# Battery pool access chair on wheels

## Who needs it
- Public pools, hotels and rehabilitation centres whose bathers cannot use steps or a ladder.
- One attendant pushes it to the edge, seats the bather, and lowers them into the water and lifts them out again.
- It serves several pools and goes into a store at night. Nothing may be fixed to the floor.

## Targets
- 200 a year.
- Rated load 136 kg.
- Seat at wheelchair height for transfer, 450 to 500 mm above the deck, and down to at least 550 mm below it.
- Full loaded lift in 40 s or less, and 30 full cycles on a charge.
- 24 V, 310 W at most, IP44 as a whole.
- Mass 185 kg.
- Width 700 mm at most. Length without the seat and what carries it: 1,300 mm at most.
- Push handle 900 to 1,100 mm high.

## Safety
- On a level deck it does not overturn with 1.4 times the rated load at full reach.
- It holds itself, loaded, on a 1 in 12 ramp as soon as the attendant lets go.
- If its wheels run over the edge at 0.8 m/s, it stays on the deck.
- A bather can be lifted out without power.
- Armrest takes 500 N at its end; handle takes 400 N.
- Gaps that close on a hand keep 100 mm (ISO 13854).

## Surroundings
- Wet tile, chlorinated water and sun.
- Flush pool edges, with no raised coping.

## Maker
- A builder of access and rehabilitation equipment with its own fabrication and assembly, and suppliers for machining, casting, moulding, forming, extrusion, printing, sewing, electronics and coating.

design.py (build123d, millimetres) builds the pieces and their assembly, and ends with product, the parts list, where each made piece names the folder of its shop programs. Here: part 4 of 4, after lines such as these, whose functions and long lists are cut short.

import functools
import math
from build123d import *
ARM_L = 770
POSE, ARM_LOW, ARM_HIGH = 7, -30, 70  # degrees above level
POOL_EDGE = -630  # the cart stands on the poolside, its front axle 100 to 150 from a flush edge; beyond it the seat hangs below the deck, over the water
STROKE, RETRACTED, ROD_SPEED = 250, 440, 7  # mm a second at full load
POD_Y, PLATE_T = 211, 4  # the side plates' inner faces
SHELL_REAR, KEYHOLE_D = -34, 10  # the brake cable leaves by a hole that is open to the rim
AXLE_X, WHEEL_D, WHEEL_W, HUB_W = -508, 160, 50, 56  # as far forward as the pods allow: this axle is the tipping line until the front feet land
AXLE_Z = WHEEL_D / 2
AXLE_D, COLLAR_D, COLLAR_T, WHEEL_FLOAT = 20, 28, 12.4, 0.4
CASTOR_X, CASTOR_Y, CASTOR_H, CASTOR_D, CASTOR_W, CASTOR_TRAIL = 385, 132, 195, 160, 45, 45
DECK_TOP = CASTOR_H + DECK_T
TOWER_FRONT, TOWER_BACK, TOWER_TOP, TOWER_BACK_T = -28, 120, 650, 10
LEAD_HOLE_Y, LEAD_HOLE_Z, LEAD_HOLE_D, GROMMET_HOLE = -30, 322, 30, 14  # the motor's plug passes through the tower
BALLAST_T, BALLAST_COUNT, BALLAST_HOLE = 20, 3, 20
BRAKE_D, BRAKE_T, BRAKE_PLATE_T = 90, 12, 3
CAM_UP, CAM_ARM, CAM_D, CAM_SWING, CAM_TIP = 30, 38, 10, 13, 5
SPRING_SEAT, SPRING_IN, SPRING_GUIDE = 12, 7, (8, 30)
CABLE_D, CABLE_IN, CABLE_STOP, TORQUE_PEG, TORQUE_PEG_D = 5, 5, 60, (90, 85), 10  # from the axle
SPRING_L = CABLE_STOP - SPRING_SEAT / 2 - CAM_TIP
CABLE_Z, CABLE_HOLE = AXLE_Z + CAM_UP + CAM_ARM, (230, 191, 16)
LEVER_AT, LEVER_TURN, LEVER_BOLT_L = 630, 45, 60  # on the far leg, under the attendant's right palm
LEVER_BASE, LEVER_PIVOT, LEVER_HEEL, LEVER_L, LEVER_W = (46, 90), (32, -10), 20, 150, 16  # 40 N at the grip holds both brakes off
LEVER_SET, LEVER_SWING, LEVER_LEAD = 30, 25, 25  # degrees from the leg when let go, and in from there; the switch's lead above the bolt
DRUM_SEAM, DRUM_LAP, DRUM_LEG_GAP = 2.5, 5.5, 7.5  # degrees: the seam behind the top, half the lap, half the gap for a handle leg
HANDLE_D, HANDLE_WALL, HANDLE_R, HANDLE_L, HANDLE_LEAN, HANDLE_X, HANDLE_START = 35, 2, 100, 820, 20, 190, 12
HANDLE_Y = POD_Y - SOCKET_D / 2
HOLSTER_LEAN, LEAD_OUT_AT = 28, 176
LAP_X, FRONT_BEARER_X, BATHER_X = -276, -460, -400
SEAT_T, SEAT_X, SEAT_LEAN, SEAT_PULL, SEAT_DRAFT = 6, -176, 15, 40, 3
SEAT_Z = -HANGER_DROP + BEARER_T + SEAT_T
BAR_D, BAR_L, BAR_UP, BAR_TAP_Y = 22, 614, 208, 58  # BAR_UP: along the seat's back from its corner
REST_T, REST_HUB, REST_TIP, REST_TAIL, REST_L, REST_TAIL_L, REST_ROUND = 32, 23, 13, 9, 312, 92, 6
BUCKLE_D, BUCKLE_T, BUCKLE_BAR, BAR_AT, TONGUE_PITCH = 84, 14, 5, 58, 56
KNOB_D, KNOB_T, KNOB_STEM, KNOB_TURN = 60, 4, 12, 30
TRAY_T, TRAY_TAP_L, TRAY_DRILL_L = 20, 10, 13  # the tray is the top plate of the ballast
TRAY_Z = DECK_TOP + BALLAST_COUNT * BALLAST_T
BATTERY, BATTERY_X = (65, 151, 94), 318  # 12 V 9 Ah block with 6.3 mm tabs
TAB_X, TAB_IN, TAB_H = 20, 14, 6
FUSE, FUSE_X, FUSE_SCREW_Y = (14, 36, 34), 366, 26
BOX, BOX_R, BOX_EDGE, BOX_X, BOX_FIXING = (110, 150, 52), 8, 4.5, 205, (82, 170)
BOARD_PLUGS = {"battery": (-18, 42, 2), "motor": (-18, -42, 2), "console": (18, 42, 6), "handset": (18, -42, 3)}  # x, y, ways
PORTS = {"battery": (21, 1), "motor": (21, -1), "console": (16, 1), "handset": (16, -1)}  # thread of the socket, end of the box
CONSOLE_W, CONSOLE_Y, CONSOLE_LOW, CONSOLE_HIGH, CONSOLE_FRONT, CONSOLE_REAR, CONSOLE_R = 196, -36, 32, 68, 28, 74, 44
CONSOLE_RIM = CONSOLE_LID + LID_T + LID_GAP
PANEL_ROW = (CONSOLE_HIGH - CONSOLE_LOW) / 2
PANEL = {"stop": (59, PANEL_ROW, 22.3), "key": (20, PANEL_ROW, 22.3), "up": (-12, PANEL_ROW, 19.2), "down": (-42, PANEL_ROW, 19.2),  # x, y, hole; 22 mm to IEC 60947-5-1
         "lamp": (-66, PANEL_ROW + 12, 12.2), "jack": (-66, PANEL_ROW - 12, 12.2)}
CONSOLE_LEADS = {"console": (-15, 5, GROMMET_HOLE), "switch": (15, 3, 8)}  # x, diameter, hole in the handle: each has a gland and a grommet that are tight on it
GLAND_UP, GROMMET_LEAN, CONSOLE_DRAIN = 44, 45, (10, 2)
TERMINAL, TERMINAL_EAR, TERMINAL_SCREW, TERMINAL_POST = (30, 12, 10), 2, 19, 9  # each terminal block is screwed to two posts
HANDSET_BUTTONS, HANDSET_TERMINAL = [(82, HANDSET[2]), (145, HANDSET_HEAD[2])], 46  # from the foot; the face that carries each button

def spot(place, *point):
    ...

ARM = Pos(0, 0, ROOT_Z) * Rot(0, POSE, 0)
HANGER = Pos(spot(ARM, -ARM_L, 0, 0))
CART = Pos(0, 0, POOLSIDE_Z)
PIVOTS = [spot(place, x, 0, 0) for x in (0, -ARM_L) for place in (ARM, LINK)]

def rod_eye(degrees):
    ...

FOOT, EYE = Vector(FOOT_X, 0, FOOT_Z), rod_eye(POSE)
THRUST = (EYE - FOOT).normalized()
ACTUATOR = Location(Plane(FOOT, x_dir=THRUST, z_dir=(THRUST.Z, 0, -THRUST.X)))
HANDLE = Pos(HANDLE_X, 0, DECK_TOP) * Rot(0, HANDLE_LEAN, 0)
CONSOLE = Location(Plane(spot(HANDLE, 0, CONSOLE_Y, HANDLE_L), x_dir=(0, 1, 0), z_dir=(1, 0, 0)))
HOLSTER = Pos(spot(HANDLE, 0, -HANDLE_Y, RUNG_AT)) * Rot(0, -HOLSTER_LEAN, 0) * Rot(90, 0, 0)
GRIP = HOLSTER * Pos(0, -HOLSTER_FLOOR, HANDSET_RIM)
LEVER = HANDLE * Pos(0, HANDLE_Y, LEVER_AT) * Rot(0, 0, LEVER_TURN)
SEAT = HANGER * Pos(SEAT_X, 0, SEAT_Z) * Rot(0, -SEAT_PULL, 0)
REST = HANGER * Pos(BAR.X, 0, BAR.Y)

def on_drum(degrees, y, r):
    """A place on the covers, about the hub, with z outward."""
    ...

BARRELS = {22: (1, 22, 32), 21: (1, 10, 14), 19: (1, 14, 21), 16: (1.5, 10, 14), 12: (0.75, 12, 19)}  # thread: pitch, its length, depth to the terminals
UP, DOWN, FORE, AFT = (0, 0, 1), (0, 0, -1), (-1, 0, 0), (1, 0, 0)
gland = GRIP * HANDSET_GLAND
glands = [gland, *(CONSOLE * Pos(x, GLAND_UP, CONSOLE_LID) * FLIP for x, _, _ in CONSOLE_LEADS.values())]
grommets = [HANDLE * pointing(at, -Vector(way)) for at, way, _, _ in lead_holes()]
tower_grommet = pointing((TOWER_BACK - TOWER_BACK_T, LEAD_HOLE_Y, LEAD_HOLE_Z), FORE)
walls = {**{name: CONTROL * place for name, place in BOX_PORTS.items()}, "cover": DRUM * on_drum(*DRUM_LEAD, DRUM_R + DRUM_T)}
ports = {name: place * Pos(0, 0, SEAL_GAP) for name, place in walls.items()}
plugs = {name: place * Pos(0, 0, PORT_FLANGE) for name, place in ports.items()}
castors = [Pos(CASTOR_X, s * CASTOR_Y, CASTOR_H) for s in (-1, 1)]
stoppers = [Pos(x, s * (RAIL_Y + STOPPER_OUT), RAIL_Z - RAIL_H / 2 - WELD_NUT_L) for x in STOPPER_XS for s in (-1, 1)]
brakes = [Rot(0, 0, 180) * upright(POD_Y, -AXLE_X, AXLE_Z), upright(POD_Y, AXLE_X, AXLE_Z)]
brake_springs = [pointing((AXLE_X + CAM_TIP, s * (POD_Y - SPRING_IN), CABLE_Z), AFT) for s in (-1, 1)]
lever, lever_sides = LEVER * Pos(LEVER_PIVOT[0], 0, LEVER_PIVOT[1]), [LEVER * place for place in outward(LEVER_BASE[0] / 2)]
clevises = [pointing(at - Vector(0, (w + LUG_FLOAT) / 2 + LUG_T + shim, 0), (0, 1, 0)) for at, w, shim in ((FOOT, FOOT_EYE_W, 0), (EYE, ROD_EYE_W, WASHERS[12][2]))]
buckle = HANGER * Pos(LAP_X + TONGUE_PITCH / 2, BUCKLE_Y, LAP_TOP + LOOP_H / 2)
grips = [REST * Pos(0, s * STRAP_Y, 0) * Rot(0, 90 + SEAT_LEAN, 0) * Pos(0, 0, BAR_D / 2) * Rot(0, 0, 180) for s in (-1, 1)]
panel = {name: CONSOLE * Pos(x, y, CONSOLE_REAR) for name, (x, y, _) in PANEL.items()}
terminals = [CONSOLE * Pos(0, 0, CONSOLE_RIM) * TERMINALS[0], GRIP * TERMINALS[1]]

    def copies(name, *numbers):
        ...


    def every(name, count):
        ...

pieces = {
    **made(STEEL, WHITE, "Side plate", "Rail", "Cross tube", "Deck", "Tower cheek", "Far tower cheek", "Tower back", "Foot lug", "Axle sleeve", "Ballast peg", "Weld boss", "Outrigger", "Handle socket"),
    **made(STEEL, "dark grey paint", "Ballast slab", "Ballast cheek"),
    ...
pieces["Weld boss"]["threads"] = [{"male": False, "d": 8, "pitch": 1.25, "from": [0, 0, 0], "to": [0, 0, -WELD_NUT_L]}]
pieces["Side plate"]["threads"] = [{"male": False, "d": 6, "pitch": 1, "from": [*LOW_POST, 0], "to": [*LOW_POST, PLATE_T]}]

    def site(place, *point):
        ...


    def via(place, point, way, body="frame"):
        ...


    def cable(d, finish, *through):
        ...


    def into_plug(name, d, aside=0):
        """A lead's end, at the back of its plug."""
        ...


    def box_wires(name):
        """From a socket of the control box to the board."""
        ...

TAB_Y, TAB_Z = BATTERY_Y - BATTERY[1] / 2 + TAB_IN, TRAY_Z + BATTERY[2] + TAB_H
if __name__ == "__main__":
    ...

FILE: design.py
    def battery_lead(side, finish):
        x, y, z = BOX_X + BOARD_PLUGS["battery"][0] + 2.5 * side, side * TAB_Y, TAB_Z
        way = [((BATTERY_X - TAB_X - 4, y, z), FORE), ((x + 35, y, z - 5), FORE), ((x, y + 35, z - 7), (0, 1, 0)), ((x, 130, z - 7), (0, 1, 0)), ((x, 154, z - 31), DOWN), ((x, 128, z - 56), (0, -1, 0))]
        return cable(4, finish, *(via(Pos(), *w) for w in way))

    def brake_cable(side, k):
        """From the lever's heel down the far leg, through the deck and along a side plate to a brake's arm."""
        s, y, (hole_x, hole_y, _) = 2 * k - 1, POD_Y - CABLE_IN, CABLE_HOLE
        heel = [via(lever, (LEVER_HEEL, s * (CABLE_D + 1) / 2, z), DOWN, body) for z, body in ((-4, "brake lever"), (-35, "frame"), (-60, "frame"))]
        leg = [via(HANDLE, (dx, HANDLE_Y + dy, z), DOWN) for z, (dx, dy) in zip((430, 190, 140, 60), ((19, 9), (19, 9), (23.5, 10), (23.5, 10)) if s < 0 else ((14, 15.5), (14, 15.5), (18.5, 17.5), (18.5, 17.5)))]
        deck = [via(Pos(), (hole_x, hole_y + 3 * s, z), DOWN) for z in (DECK_TOP, CASTOR_H)]
        cross = [via(Pos(), (hole_x - 10, t * 150, CABLE_Z), (0, -1, 0)) for t in (1, -1)] if s < 0 else []
        along = [via(Pos(), (x, s * y, CABLE_Z), FORE) for x in (hole_x - 60, SHELL_REAR)]
        return cable(CABLE_D, "black rubber", *heel, *leg, *deck, *cross, *along, via(brake_springs[k], (0, 0, SPRING_L + SPRING_SEAT), DOWN), via(brake_springs[k], (0, 0, 0), DOWN, f"{side} brake"))

    def fuse_lead(side):
        way = [((BATTERY_X + TAB_X + 4, side * TAB_Y, TAB_Z), (1, 0, 0)), ((FUSE_X, side * 12, TAB_Z - 24), DOWN), ((FUSE_X, side * 12, TRAY_Z + TRAY_T + FUSE[2]), DOWN)]
        return cable(4, "red rubber", *(via(Pos(), *w) for w in way))

    def console_wire(x, name, pin, depth):
        """From the console's terminal block to one pin of a part in its panel."""
        turn = Vector(PANEL[name][0] + pin - x, PANEL[name][1] - GLAND_UP)
        under = via(CONSOLE * Pos(x, GLAND_UP, CONSOLE_RIM + 5), tuple(turn / 2), tuple(turn.normalized()))
        return cable(1.5, "black rubber", via(terminals[0], (x, 0, TERMINAL[2]), UP), under, via(panel[name], (pin, 0, -depth), UP))

    def down_the_leg(k, aside, end):
        """From the console's terminal block through its own gland and grommet into the handle, and round its far bend."""
        x = list(CONSOLE_LEADS.values())[k][0]
        return [via(terminals[0], (0.8 * x, -2, TERMINAL[2]), UP), via(glands[k + 1], (0, 0, -9), UP), via(glands[k + 1], (0, 0, 23), UP), via(grommets[k], (0, 0, 3), DOWN), via(grommets[k], (0, 0, -6), DOWN),
                via(HANDLE, (aside, CONSOLE_Y + x + 24, HANDLE_L + 10 * k - 8), (0, 1, 0)), via(HANDLE, (aside, HANDLE_Y - HANDLE_R, HANDLE_L), (0, 1, 0)), via(HANDLE, (aside, HANDLE_Y, HANDLE_L - HANDLE_R), DOWN), *end]

    def button_wire(x, y, deep):
        return cable(1.5, "black rubber", via(terminals[1], (x, 0, TERMINAL[2]), UP), via(GRIP, (x, y - 16, deep - BARRELS[19][2] - 10), (0, 1, 0)), via(GRIP, (x / 2, y, deep - BARRELS[19][2]), UP))

    SWITCH_DEEP, LAMP_DEEP, COIL_R, COIL_PITCH = BARRELS[22][2], BARRELS[12][2], HANDLE_D / 2 + 3, 80
    coil = [via(HANDLE, (-COIL_R * math.sin(a), -HANDLE_Y - COIL_R * math.cos(a), 540 - COIL_PITCH * a / math.tau), (-COIL_R * math.cos(a), COIL_R * math.sin(a), -COIL_PITCH / math.tau)) for a in (k * math.tau / 4 for k in range(14))]
    cables = [
        battery_lead(1, "red rubber"),
        battery_lead(-1, "black rubber"),
        fuse_lead(-1), fuse_lead(1),
        cable(6.5, "grey rubber", via(ACTUATOR, (30, 36, 0), FORE, "actuator"), via(Pos(), (8, -38, 256), AFT), via(tower_grommet, (0, 0, 26), DOWN), via(Pos(), (TOWER_BACK - 3, LEAD_HOLE_Y, LEAD_HOLE_Z), AFT),
              via(Pos(), (140, -59, LEAD_HOLE_Z), (0, -1, 0)), via(Pos(), (140, -130, LEAD_HOLE_Z), (0, -1, 0)), via(Pos(), (163, -154, LEAD_HOLE_Z - 6), AFT), into_plug("motor", 21)),
        cable(5, "black rubber", *down_the_leg(0, -1.8, [via(HANDLE, (-11, HANDLE_Y + 3, LEVER_AT), DOWN), via(HANDLE, (0, HANDLE_Y + 8, LEAD_OUT_AT + 20), DOWN)]),
              *(via(HANDLE, (0, HANDLE_Y - HANDLE_D / 2 + deep, LEAD_OUT_AT), (0, -1, 0)) for deep in (6, -3)), via(Pos(), (226, 141, 334), DOWN), into_plug("console", 16)),
        cable(3, "black rubber", *down_the_leg(1, 2.8, [via(LEVER, (0, 0, LEVER_LEAD + 14), DOWN), via(LEVER, (HANDLE_D / 2 - 3, 0, LEVER_LEAD), AFT), via(LEVER, (HANDLE_D / 2 + 0.2, 0, LEVER_LEAD), AFT)])),
        cable(5, "black rubber", via(terminals[1], (0, TERMINAL[1] / 2, 6), (0, 1, 0)), via(gland, (0, 0, -9), UP), via(gland, (0, 0, 24), UP), *coil, via(plugs["cover"], (22, -6, 70), FORE), into_plug("cover", 16)),
        cable(5, "black rubber", via(ports["cover"], (0, 0, -BARRELS[16][2]), DOWN), via(Pos(), (223, -146, 336), DOWN), into_plug("handset", 16)),
        *(wire for name in PORTS for wire in box_wires(name)),
        console_wire(13, "stop", 7, SWITCH_DEEP),
        cable(1.5, "black rubber", via(panel["stop"], (-7, 0, -SWITCH_DEEP), (0, 0, -1)), via(CONSOLE, ((PANEL["stop"][0] + PANEL["key"][0]) / 2, PANEL_ROW, CONSOLE_REAR - SWITCH_DEEP - 10), (-1, 0, 0)), via(panel["key"], (7, 0, -SWITCH_DEEP), (0, 0, 1))),
        console_wire(9, "key", -7, SWITCH_DEEP),
        *(console_wire(x, "lamp", pin, LAMP_DEEP) for x, pin in ((-14, -2), (-11, 2))),
        *(console_wire(x, "jack", pin, 13) for x, pin in ((-8, -2), (-5, 2))),
        *(console_wire(x + s, name, 4 * s, BARRELS[19][2]) for x, name in ((5, "up"), (-1, "down")) for s in (-1, 1)),
        *(button_wire(s * x, *at) for s in (-1, 1) for x, at in zip((5, 11), HANDSET_BUTTONS)),
        brake_cable("near", 0), brake_cable("far", 1),
    ]

    # ------------------------------------------------------------ order of assembly
    def put(names, way=None, travel=0, place=Pos()):
        return {"put": [names] if isinstance(names, str) else names, **({"from": via(place, (0, 0, 0), way)[2], "travel": travel} if way else {})}

    def sides(name, near, travel, out=1):
        """Near copies (odd or as listed) from the near side and the far ones from the far side; out = -1: each from the middle."""
        return [put(copies(name, *(n + k for n in near)), (0, s * out, 0), travel) for k, s in enumerate((-1, 1))]

    def socket_steps(name, seal, socket, nut):
        return [put(seal, UP, 5, walls[name]), put(socket, UP, 18, walls[name]), put(nut, DOWN, 12, walls[name])]

    BACK_FACE = tuple(Vector(spot(Rot(0, SEAT_LEAN - 90, 0), 0, 0, 1)))
    BELT_COPIES = ["Near lap belt-1", "Far lap belt-1", "Short shoulder strap-1", "Long shoulder strap-1", *every("Strap tail", 2), *every("Keeper", 2)]
    BUCKLE_COPIES = ["Buckle-1", "Lap tongue-1", *every("Shoulder tongue", 2)]
    BOARD_COPIES = [*every("Power terminal", 2), "Console header-1", "Handset header-1"]
    order = [
        # the chassis is MIG welded in a jig, reamed, hot-dip galvanised inside and out, and powder-coated
        put("Cross tube-1"), put(every("Foot lug", 2), UP, 20), put("Tower back-1", AFT, 20), put("Tower cheek-1", (0, -1, 0), 20), put("Far tower cheek-1", (0, 1, 0), 20), put("Deck-1", AFT, 60),
        *sides("Side plate", [1], 20),
        *(step for n, s in ((1, -1), (2, 1)) for step in ({"group": f"rail {n}", "steps": [put(f"Rail-{n}"), put(f"Outrigger-{n}", DOWN, 15)]}, put(f"@rail {n}", (0, s, 0), 20))),
        *sides("Axle sleeve", [1], 55), *sides("Ballast peg", [1, 3], 10),
        put(every("Weld boss", 2 + len(stoppers))[2:], DOWN, 15), put(every("Handle socket", 2), UP, 160, HANDLE), put(every("Weld boss", 2), FORE, 15, HANDLE),
        put(copies("Rail plug", 1, 2), FORE, 20), put(copies("Rail plug", 3, 4), AFT, 20), put(every("Edge stopper", len(stoppers)) + every("Front foot", 2), DOWN, 20),
        *(step for n in (1, 2) for step in ({"group": f"castor {n}", "steps": [put([f"Castor plate-{n}", f"Castor fork-{n}", f"Castor wheel-{n}"])]}, put(f"@castor {n}", DOWN, 200))),
        put(every("Washer M10", 8), DOWN, 10), put(every("Lock washer", 8), DOWN, 10), put(every("Castor bolt", 8), DOWN, 25),
        *sides("Stub axle", [1], 60, -1), *sides("Pin cap", [7], 10), *sides("Cap screw", [7], 25),
        *(step for n, side, s in ((1, "Near", 1), (2, "Far", -1)) for step in ({"group": f"wheel {n}", "steps": [put([f"{side} brake plate-1", f"Brake arm-{n}", f"Front wheel-{n}"]), put(f"Brake spring-{n}", (0, -s, 0), 20)]}, put(f"@wheel {n}", (0, s, 0), 85))),
        *sides("Pin cap", [5], 10, -1), *sides("Cap screw", [5], 25, -1),
        *(put(name, UP, 220) for name in every("Ballast slab", BALLAST_COUNT)), put("Tray-1", UP, 160),
        put(copies("Washer M16", 4, 5, 6), DOWN, 10), put(every("Slab bolt", 3), DOWN, 125), put(copies("Washer M16", 1, 2, 3), UP, 40), put(copies("Locknut M16", 1, 2, 3), UP, 40),
        *(step for k in range(BALLAST_COUNT) for step in sides("Ballast cheek", [2 * k + 1], 65)),
        *sides("Washer M16", [7, 9], 10), *sides("Cheek bolt", [1, 3], 105), *sides("Washer M16", [11, 13], 40, -1), *sides("Locknut M16", [4], 40, -1), *sides("Locknut M16", [6], 40, -1),
        *(step for k, (side, s) in enumerate((("Near", -1), ("Far", 1))) for step in (
            {"group": f"{side} fairing", "steps": [put(f"{side} fairing-1"), put(copies("Fairing post", *range(1 + k, 11, 2)), (0, -s, 0), 90), put(f"Disc-{1 + k}", (0, s, 0), 10)]},
            put(f"@{side} fairing", (0, s, 0), 95),
            {"group": f"{side} shell", "steps": [put(f"{side} shell-1"), put(copies("Shell post", *range(1 + k, 9, 2)), (0, s, 0), 95)]},
            put(f"@{side} shell", (0, -s, 0), 75))),
        *sides("Fairing screw", [1, 3], 20, -1), *sides("Rubber washer", [1, 3, 5, 7], 10, -1), *sides("Washer M6", [1, 3, 5, 7], 10, -1), *sides("Pod screw", [1, 3, 5], 125, -1), *sides("Shell screw", [1], 115, -1),
        {"group": "handle", "steps": [put("Handle-1"), put("Rung-1", (0, -1, 0), 400), put(every("Console ear", 2), AFT, 10), put(["Handle grommet-1", "Switch grommet-1"], UP, 10, grommets[0]), put("Handle grommet-2", (0, -1, 0), 10),
                                      {"group": "lever", "steps": [put(["Lever base-1", "Brake lever-1"])]}, put("@lever", AFT, 40, LEVER), put("Washer M6-9", UP, 5, lever_sides[0]), put("Lever bolt-1", UP, 65, lever_sides[0]),
                                      put("Washer M6-10", UP, 15, lever_sides[1]), put("Locknut M6-3", UP, 15, lever_sides[1])]},
        put("@handle", UP, 220, HANDLE),
        put(every("Jam nut", 2), FORE, 10, HANDLE), put(every("Handle screw", 2), FORE, 75, HANDLE),
        # both arms and the hanger are TIG welded in jigs; the bosses are bored afterwards
        {"group": "lift arm", "steps": [put("Lift arm-1"), put("Boss-1", AFT, 30, ARM), put("Boss-3", FORE, 30, ARM), put("Lug pad-1", DOWN, 10, ARM), put(every("Rod lug", 2), DOWN, 10, ARM), *sides("Bush", [1, 5], 30)]},
        put("@lift arm", FORE, 70, ARM), put("Pivot pin-1", (0, 1, 0), 125),
        {"group": "link", "steps": [put("Levelling link-1"), put("Boss-2", AFT, 30, ARM), put("Boss-4", FORE, 30, ARM), *sides("Bush", [3, 7], 30)]},
        put("@link", UP, 70), put("Pivot pin-2", (0, 1, 0), 125),
        put("Tower grommet-1", FORE, 15), put(["Actuator case-1", "Actuator rod-1"], (-1, 0, -1), 60),
        put("Washer M12-1", (0, -1, 0), 10), put(every("Clevis pin", 2), (0, -1, 0), 55), *(put(f"Clip-{n + 1}", FORE, 20, place) for n, place in enumerate(clevises)),
        {"group": "carriage", "steps": [
            put("Hanger-1"), put("Hanger brow-1", (-1, 0, 0.5), 30), put("Hanger back-1", AFT, 20), put("Seat beam-1", DOWN, 10), put(every("Seat bearer", 2) + every("Seat rib", 3), UP, 50),
            *sides("Knee plate", [1], 10), put(every("Bar bracket", 2), FORE, 10),
            put(["Armrest bar-1", "Stop bar-1"], FORE, 30), *sides("End plate", [1], 45), *sides("Stop peg", [1], 45),
            *sides("Wave spring", [1], 40), *sides("Armrest", [1], 40), *sides("Armrest cap", [1], 10), *sides("Cap screw", [9], 25),
            put(every("Cam buckle", 2), UP, 10, grips[0]), put(every("Buckle screw", 2), UP, 25, grips[0]), put("Seat-1", UP, 60, SEAT),
            put(every("Belt screw", 2) + every("Seat screw", 2), UP, 35), put(every("Back screw", 2), BACK_FACE, 30),
            put(every("Lap anchor", 2), DOWN, 20), put(every("Locknut M6", 2), DOWN, 20), {"group": "buckle", "steps": [put([*BUCKLE_COPIES, "Buckle knob-1"])]}, put("@buckle", UP, 20),
            # the belts come sewn to their anchors, tongues and tails, and their free ends are threaded through the buckles
            *({"put": [name], "in_place": "threaded"} for name in BELT_COPIES)]},
        put("@carriage", FORE, 160), put(copies("Pivot pin", 3, 4), (0, 1, 0), 125), put(every("Pin cap", 4), (0, -1, 0), 10), put(every("Cap screw", 4), (0, -1, 0), 25),
        {"group": "control", "steps": [  # it is wired, shut and tested on the bench
            put("Control box-1"), *socket_steps("battery", "Power seal-1", "Battery socket-1", "Power nut-1"), *socket_steps("motor", "Power seal-2", "Motor socket-1", "Power nut-2"),
            *socket_steps("console", "Signal seal-1", "Console socket-1", "Signal nut-1"), *socket_steps("handset", "Signal seal-2", "Handset socket-1", "Signal nut-2"),
            {"group": "board", "steps": [put("Control board-1"), put(BOARD_COPIES, UP, 10)]}, put("@board", UP, 50), put(every("Board screw", 4), UP, 50),
            put("Box gasket-1", UP, 10), put("Box lid-1", UP, 10), put(every("Lid seal", 4), UP, 5), put(every("Case screw", 4), UP, 25)]},
        put("@control", UP, 150), put(every("Box screw", 4), UP, 60),
        {"group": "battery", "steps": [put("Battery-1"), put("Battery pad-1", (0, 1, 0), 10)]}, put("@battery", UP, 150), put("Battery-2", UP, 150), put(copies("Battery pad", 2, 3), UP, 15),
        put([*every("Battery clamp", 2), "Fuse holder-1"], UP, 105), put(every("Clamp screw", 5), UP, 15), put(every("Tab boot", 4), UP, 15),
        *(put(f"{name.title()} plug-1", UP, 15, plugs[name]) for name in PORTS),
        {"group": "front cover", "steps": [put("Front cover-1"), put(every("Clinch nut", 3), DOWN, 10, on_drum(DRUM_SEAM, 0, 0)), *socket_steps("cover", "Signal seal-3", "Handset socket-2", "Signal nut-3")]}, put("@front cover", UP, 230), put("Battery cover-1", AFT, 230),
        put(copies("Cover screw", 1, 2), FORE, 15), put(copies("Cover screw", 3, 4, 5), AFT, 15), put(every("Lap screw", 3), UP, 15, on_drum(DRUM_SEAM, 0, 0)),
        put(every("Spanner clip", 2), AFT, 10), put(every("Clip screw", 2), AFT, 30), put("Rescue spanner-1", AFT, 20),

        {"group": "console", "steps": [  # the two leads from the handle are drawn through the glands and wired before the lid goes on
            put("Console panel-1"), put("Gland seal-4", AFT, 5), put(["Stop button-1", "Key switch-1", "Battery lamp-1", "Charge socket-1", *copies("Push button", 3, 4)], AFT, 40),
            put([*every("Switch nut", 2), "Lamp nut-1", "Socket nut-1", *copies("Button nut", 3, 4)], FORE, 60), put("Socket bung-1", AFT, 10),
            put("Terminal block-1", FORE, 50), put(every("Terminal screw", 2), FORE, 55), put("Console gasket-1", FORE, 10),
            {"group": "console lid", "steps": [put("Console lid-1"), put(copies("Gland seal", 2, 3), FORE, 5), put(["Gland-2", "Switch gland-1"], FORE, 12), put(copies("Gland nut", 2, 3), AFT, 8)]},
            put("@console lid", FORE, 20)]},
        put("@console", AFT, 40), put("Console front-1", FORE, 55), put(every("Console screw", 4), AFT, 80),
        put("Holster-1", (0, -1, 0), 20), put("Large washer-1", (0, -1, 0), 80), put("Holster screw-1", (0, -1, 0), 95),
        {"group": "handset", "steps": [put("Handset case-1"), put(every("Push button", 2), UP, 30, GRIP), put(every("Button nut", 2), DOWN, 65, GRIP), put("Gland seal-1", UP, 5, gland), put("Gland-1", UP, 12, gland), put("Gland nut-1", DOWN, 8, gland),
                                       put("Terminal block-2", DOWN, 55, GRIP), put(copies("Terminal screw", 3, 4), DOWN, 60, GRIP),
                                       put("Handset gasket-1", DOWN, 10, GRIP), put("Handset lid-1", DOWN, 10, GRIP), put(copies("Lid seal", 5, 6, 7, 8), DOWN, 5, GRIP), put(copies("Case screw", 5, 6, 7, 8), DOWN, 25, GRIP)]},
        put("@handset", (0, 1, 0), 100, HOLSTER), put("Handset plug-2", UP, 15, plugs["cover"]),
    ]

    def joined(kind, *pairs):
        """Each pair is a copy and the copies joined to it."""
        return [[other, one, kind] for one, others in pairs for other in others]

    tower = ["Tower cheek-1", "Far tower cheek-1", "Tower back-1"]
    joins = joined(
        "weld",
        ("Cross tube-1", [*tower, *every("Foot lug", 2), *every("Side plate", 2)]), ("Tower back-1", tower[:2] + every("Foot lug", 2)), ("Deck-1", [*tower, *every("Side plate", 2), *every("Handle socket", 2)]),
        *((f"Rail-{n}", [f"Side plate-{n}", f"Axle sleeve-{n}", f"Outrigger-{n}", *every("Weld boss", 2 + len(stoppers))[n + 1::2]]) for n in (1, 2)), *((f"Side plate-{n}", copies("Ballast peg", n, n + 2)) for n in (1, 2)),
        *((f"Handle socket-{n}", [f"Side plate-{n}", f"Weld boss-{n}"]) for n in (1, 2)),
        ("Handle-1", ["Rung-1", *every("Console ear", 2)]), ("Lift arm-1", [*copies("Boss", 1, 3), "Lug pad-1"]), ("Lug pad-1", every("Rod lug", 2)), ("Levelling link-1", copies("Boss", 2, 4)),
        ("Hanger-1", ["Hanger brow-1", "Hanger back-1", "Seat beam-1", *every("Bar bracket", 2)]), ("Seat beam-1", ["Hanger back-1", *every("Seat bearer", 2), *every("Seat rib", 3)]),
        *((f"Knee plate-{n}", ["Hanger-1", "Seat beam-1"]) for n in (1, 2)),
        *((bar, every("Bar bracket", 2) + every("End plate", 2)) for bar in ("Armrest bar-1", "Stop bar-1")), *((f"End plate-{n}", [f"Stop peg-{n}"]) for n in (1, 2)),
    ) + joined("press", *((f"Boss-{n}", copies("Bush", 2 * n - 1, 2 * n)) for n in (1, 2, 3, 4)), ("Front cover-1", every("Clinch nut", 3)), *((f"Rail-{n}", copies("Rail plug", n, n + 2)) for n in (1, 2))) + joined(
        "glue",  # solvent cement on ASA; the pads are self-adhesive, and the boots are bedded in silicone
        *((f"{side} fairing-1", [f"Disc-{n}", *copies("Fairing post", *range(n, 11, 2))]) for n, side in ((1, "Near"), (2, "Far"))),
        *((f"{side} shell-1", copies("Shell post", *range(n, 9, 2))) for n, side in ((1, "Near"), (2, "Far"))),
        ("Battery-1", every("Battery pad", 2) + every("Tab boot", 2)), ("Battery-2", ["Battery pad-3", *copies("Tab boot", 3, 4)]),
    ) + joined(
        # no strap is sewn to another that goes round the bather: each runs from one point of the seat to its own bar of the buckle
        "sew", ("Short shoulder strap-1", ["Strap tail-2"]), ("Long shoulder strap-1", ["Strap tail-1"]), *((f"Strap tail-{n}", [f"Keeper-{n}"]) for n in (1, 2)),
    ) + joined("solder", ("Control board-1", BOARD_COPIES)) + joined("clamp", ("Rescue spanner-1", every("Spanner clip", 2))) + joined("rests", ("Holster-1", ["Handset case-1"]))

    ACROSS, BATHER = (0, 1, 0), 1335  # newtons: 136 kg
    LOWERED, RAISED = ((rod_eye(a) - FOOT).length - (EYE - FOOT).length for a in (ARM_LOW, ARM_HIGH))
    product = {
        "name": "Mobile battery pool lift",
        "yearly": 200,
        "pieces": pieces,
        "bodies": {
            "frame": ["Cross tube-1"],
            "lift arm": ["Lift arm-1", *copies("Boss", 1, 3), *copies("Bush", 1, 2, 5, 6), "Lug pad-1", *every("Rod lug", 2), "Clevis pin-2", "Clip-2", "Washer M12-1"],
            "levelling link": ["Levelling link-1", *copies("Boss", 2, 4), *copies("Bush", 3, 4, 7, 8)],
            "hanger": ["Hanger-1", "Hanger brow-1", "Hanger back-1", "Seat beam-1", "Armrest bar-1", "Stop bar-1", "Seat-1", *BUCKLE_COPIES, *BELT_COPIES, *every("Seat rib", 3),
                       *(c for name in ("Seat bearer", "Knee plate", "Bar bracket", "End plate", "Stop peg", "Wave spring", "Armrest cap", "Belt screw", "Seat screw", "Back screw", "Lap anchor", "Locknut M6", "Cam buckle", "Buckle screw") for c in every(name, 2)),
                       *copies("Pivot pin", 3, 4), *copies("Pin cap", 3, 4), *copies("Cap screw", 3, 4, 9, 10)],
            "actuator": ["Actuator case-1"],
            "rod": ["Actuator rod-1"],
            "buckle knob": ["Buckle knob-1"],
            "bung": ["Socket bung-1"],
            "brake lever": ["Brake lever-1"],
            "near brake": ["Brake arm-1"],
            "far brake": ["Brake arm-2"],
            **{f"{side} {part.lower()}": [f"{part}-{n}"] for n, side in ((1, "near"), (2, "far")) for part in ("Armrest", "Front wheel", "Castor fork", "Castor wheel")},
        },
        "joins": joins,
        "joints": [
            # the actuator's limit switches and end stops end the lift's range, and it holds the arm both ways
            {"name": "lift", "type": "hinge", "on": "frame", "moves": "lift arm", "at": spot(CART, *PIVOTS[0]), "axis": ACROSS, "range": [ARM_LOW - POSE, ARM_HIGH - POSE]},
            {"name": "link", "type": "hinge", "on": "frame", "moves": "levelling link", "at": spot(CART, *PIVOTS[1]), "axis": ACROSS},
            {"name": "hanger", "type": "hinge", "on": "lift arm", "moves": "hanger", "at": spot(CART, *PIVOTS[2]), "axis": ACROSS},
            {"name": "actuator foot", "type": "hinge", "on": "frame", "moves": "actuator", "at": spot(CART, *FOOT), "axis": ACROSS},
            {"name": "actuator", "type": "slide", "on": "actuator", "moves": "rod", "at": spot(CART, *EYE), "axis": tuple(THRUST), "range": [LOWERED, RAISED]},
            {"name": "harness release", "type": "hinge", "on": "hanger", "moves": "buckle knob", "at": site(buckle, 0, 0, BUCKLE_T / 4), "axis": UP, "range": [0, KNOB_TURN], "holds_by": "hand"},
            {"name": "bung", "type": "slide", "on": "frame", "moves": "bung", "at": site(panel["jack"], 0, 0, 0), "axis": AFT, "range": [0, 15], "loose": True},  # it sticks in the socket, and is pulled for charging
            {"name": "brake lever", "type": "hinge", "on": "frame", "moves": "brake lever", "at": site(lever, 0, 0, 0), "axis": via(lever, (0, 0, 0), ACROSS)[2], "range": [-LEVER_SWING, 0], "holds_by": "hand"},
            *(joint for n, side, s in ((1, "near", -1), (2, "far", 1)) for joint in (
                {"name": f"{side} brake", "type": "hinge", "on": "frame", "moves": f"{side} brake", "at": site(brakes[n - 1], 0, CAM_UP, BRAKE_T - 1), "axis": ACROSS},
                {"name": f"{side} armrest", "type": "hinge", "on": "hanger", "moves": f"{side} armrest", "at": site(REST, 0, s * (BAR_L - REST_T) / 2, 0), "axis": (0, -1, 0), "range": [0, 90], "holds_by": [f"Wave spring-{n}", f"Armrest-{n}"]},
                {"name": f"{side} front wheel", "type": "hinge", "on": "frame", "moves": f"{side} front wheel", "at": spot(CART, AXLE_X, s * (POD_Y - COLLAR_T - HUB_W / 2), AXLE_Z), "axis": ACROSS},
                {"name": f"{side} swivel", "type": "hinge", "on": "frame", "moves": f"{side} castor fork", "at": site(castors[n - 1], 0, 0, -17), "axis": UP},
                {"name": f"{side} castor wheel", "type": "hinge", "on": f"{side} castor fork", "moves": f"{side} castor wheel", "at": site(castors[n - 1], CASTOR_TRAIL, 0, CASTOR_D / 2 - CASTOR_H), "axis": ACROSS})),
        ],
        "loops": [{"between": ["levelling link", "hanger"], "at": spot(CART, *PIVOTS[3]), "axis": ACROSS}, {"between": ["rod", "lift arm"], "at": spot(CART, *EYE), "axis": ACROSS}],
        "couples": [{"follows": f"{side} brake", "drive": "brake lever", "ratio": -CAM_SWING / LEVER_SWING, "cable": True} for side in ("near", "far")],
        "springs": [{"copy": f"Brake spring-{n}", "from": [f"{side} brake", site(place, 0, 0, 0)], "to": ["frame", site(place, 0, 0, SPRING_L)]} for n, side, place in zip((1, 2), ("near", "far"), brake_springs)],
        "stops": [{"joint": f"{side} armrest", "at": at, "between": [f"Armrest-{n}", stop]} for n, side in ((1, "near"), (2, "far")) for at, stop in ((0, "Stop bar-1"), (90, f"Stop peg-{n}"))],
        "drives": [{"joint": "actuator", "by": ["Actuator case-1", "Actuator rod-1"], "rated": 10000, "peak": 10000, "speed": ROD_SPEED, "brake": True}],  # the current cut-off keeps the peak at the rating
        "tools": [{"on": "Seat-1", "at": site(HANGER, BATHER_X, 0, SEAT_Z), "payload_kg": 136}],
        "rolls": {"along": [1, 0, 0], "wheels": [[f"{side} {part.lower()}", f"{part}-{n}"] for n, side in ((1, "near"), (2, "far")) for part in ("Front wheel", "Castor wheel")]},
        "edge": [-1, 0, -POOL_EDGE],  # the pool's rim
        "carries": [{"on": ["Seat-1"], "newtons": BATHER}],
        "cables": cables,
        "order": order,
        "show": [
            {"move": {"actuator": RAISED - 1}, "seconds": 1.3},
            {"move": {"brake lever": -LEVER_SWING}, "seconds": 0.3},
            {"move": {"near armrest": 90, "far armrest": 90, "roll": 300}, "seconds": 0.8},
            {"move": {"roll": 0}, "seconds": 0.7},
            {"move": {"brake lever": 0}, "seconds": 0.3},
            {"move": {"actuator": LOWERED + 1}, "seconds": 1.7},
            {"move": {"harness release": KNOB_TURN}, "seconds": 0.2},
            {"move": {"actuator": 0, "harness release": 0}, "seconds": 0.8},
            {"move": {"near armrest": 0, "far armrest": 0}, "seconds": 0.4},
        ],
        "spec": {"grams": 185000, "volts": 24, "watts": 310, "ip": 44,
                 "loads": [{"joint": "near armrest", "newtons": 500}, {"on": "Handle-1", "newtons": 400, "way": FORE, "at": site(HANDLE, 0, HANDLE_Y - HANDLE_R, HANDLE_L)}],
                 "work": [{"drive": "actuator", "by": "motor", "out": "lift", "travel": ARM_HIGH - ARM_LOW, "newtons": BATHER * ARM_L, "rated": 10000}]},
    }
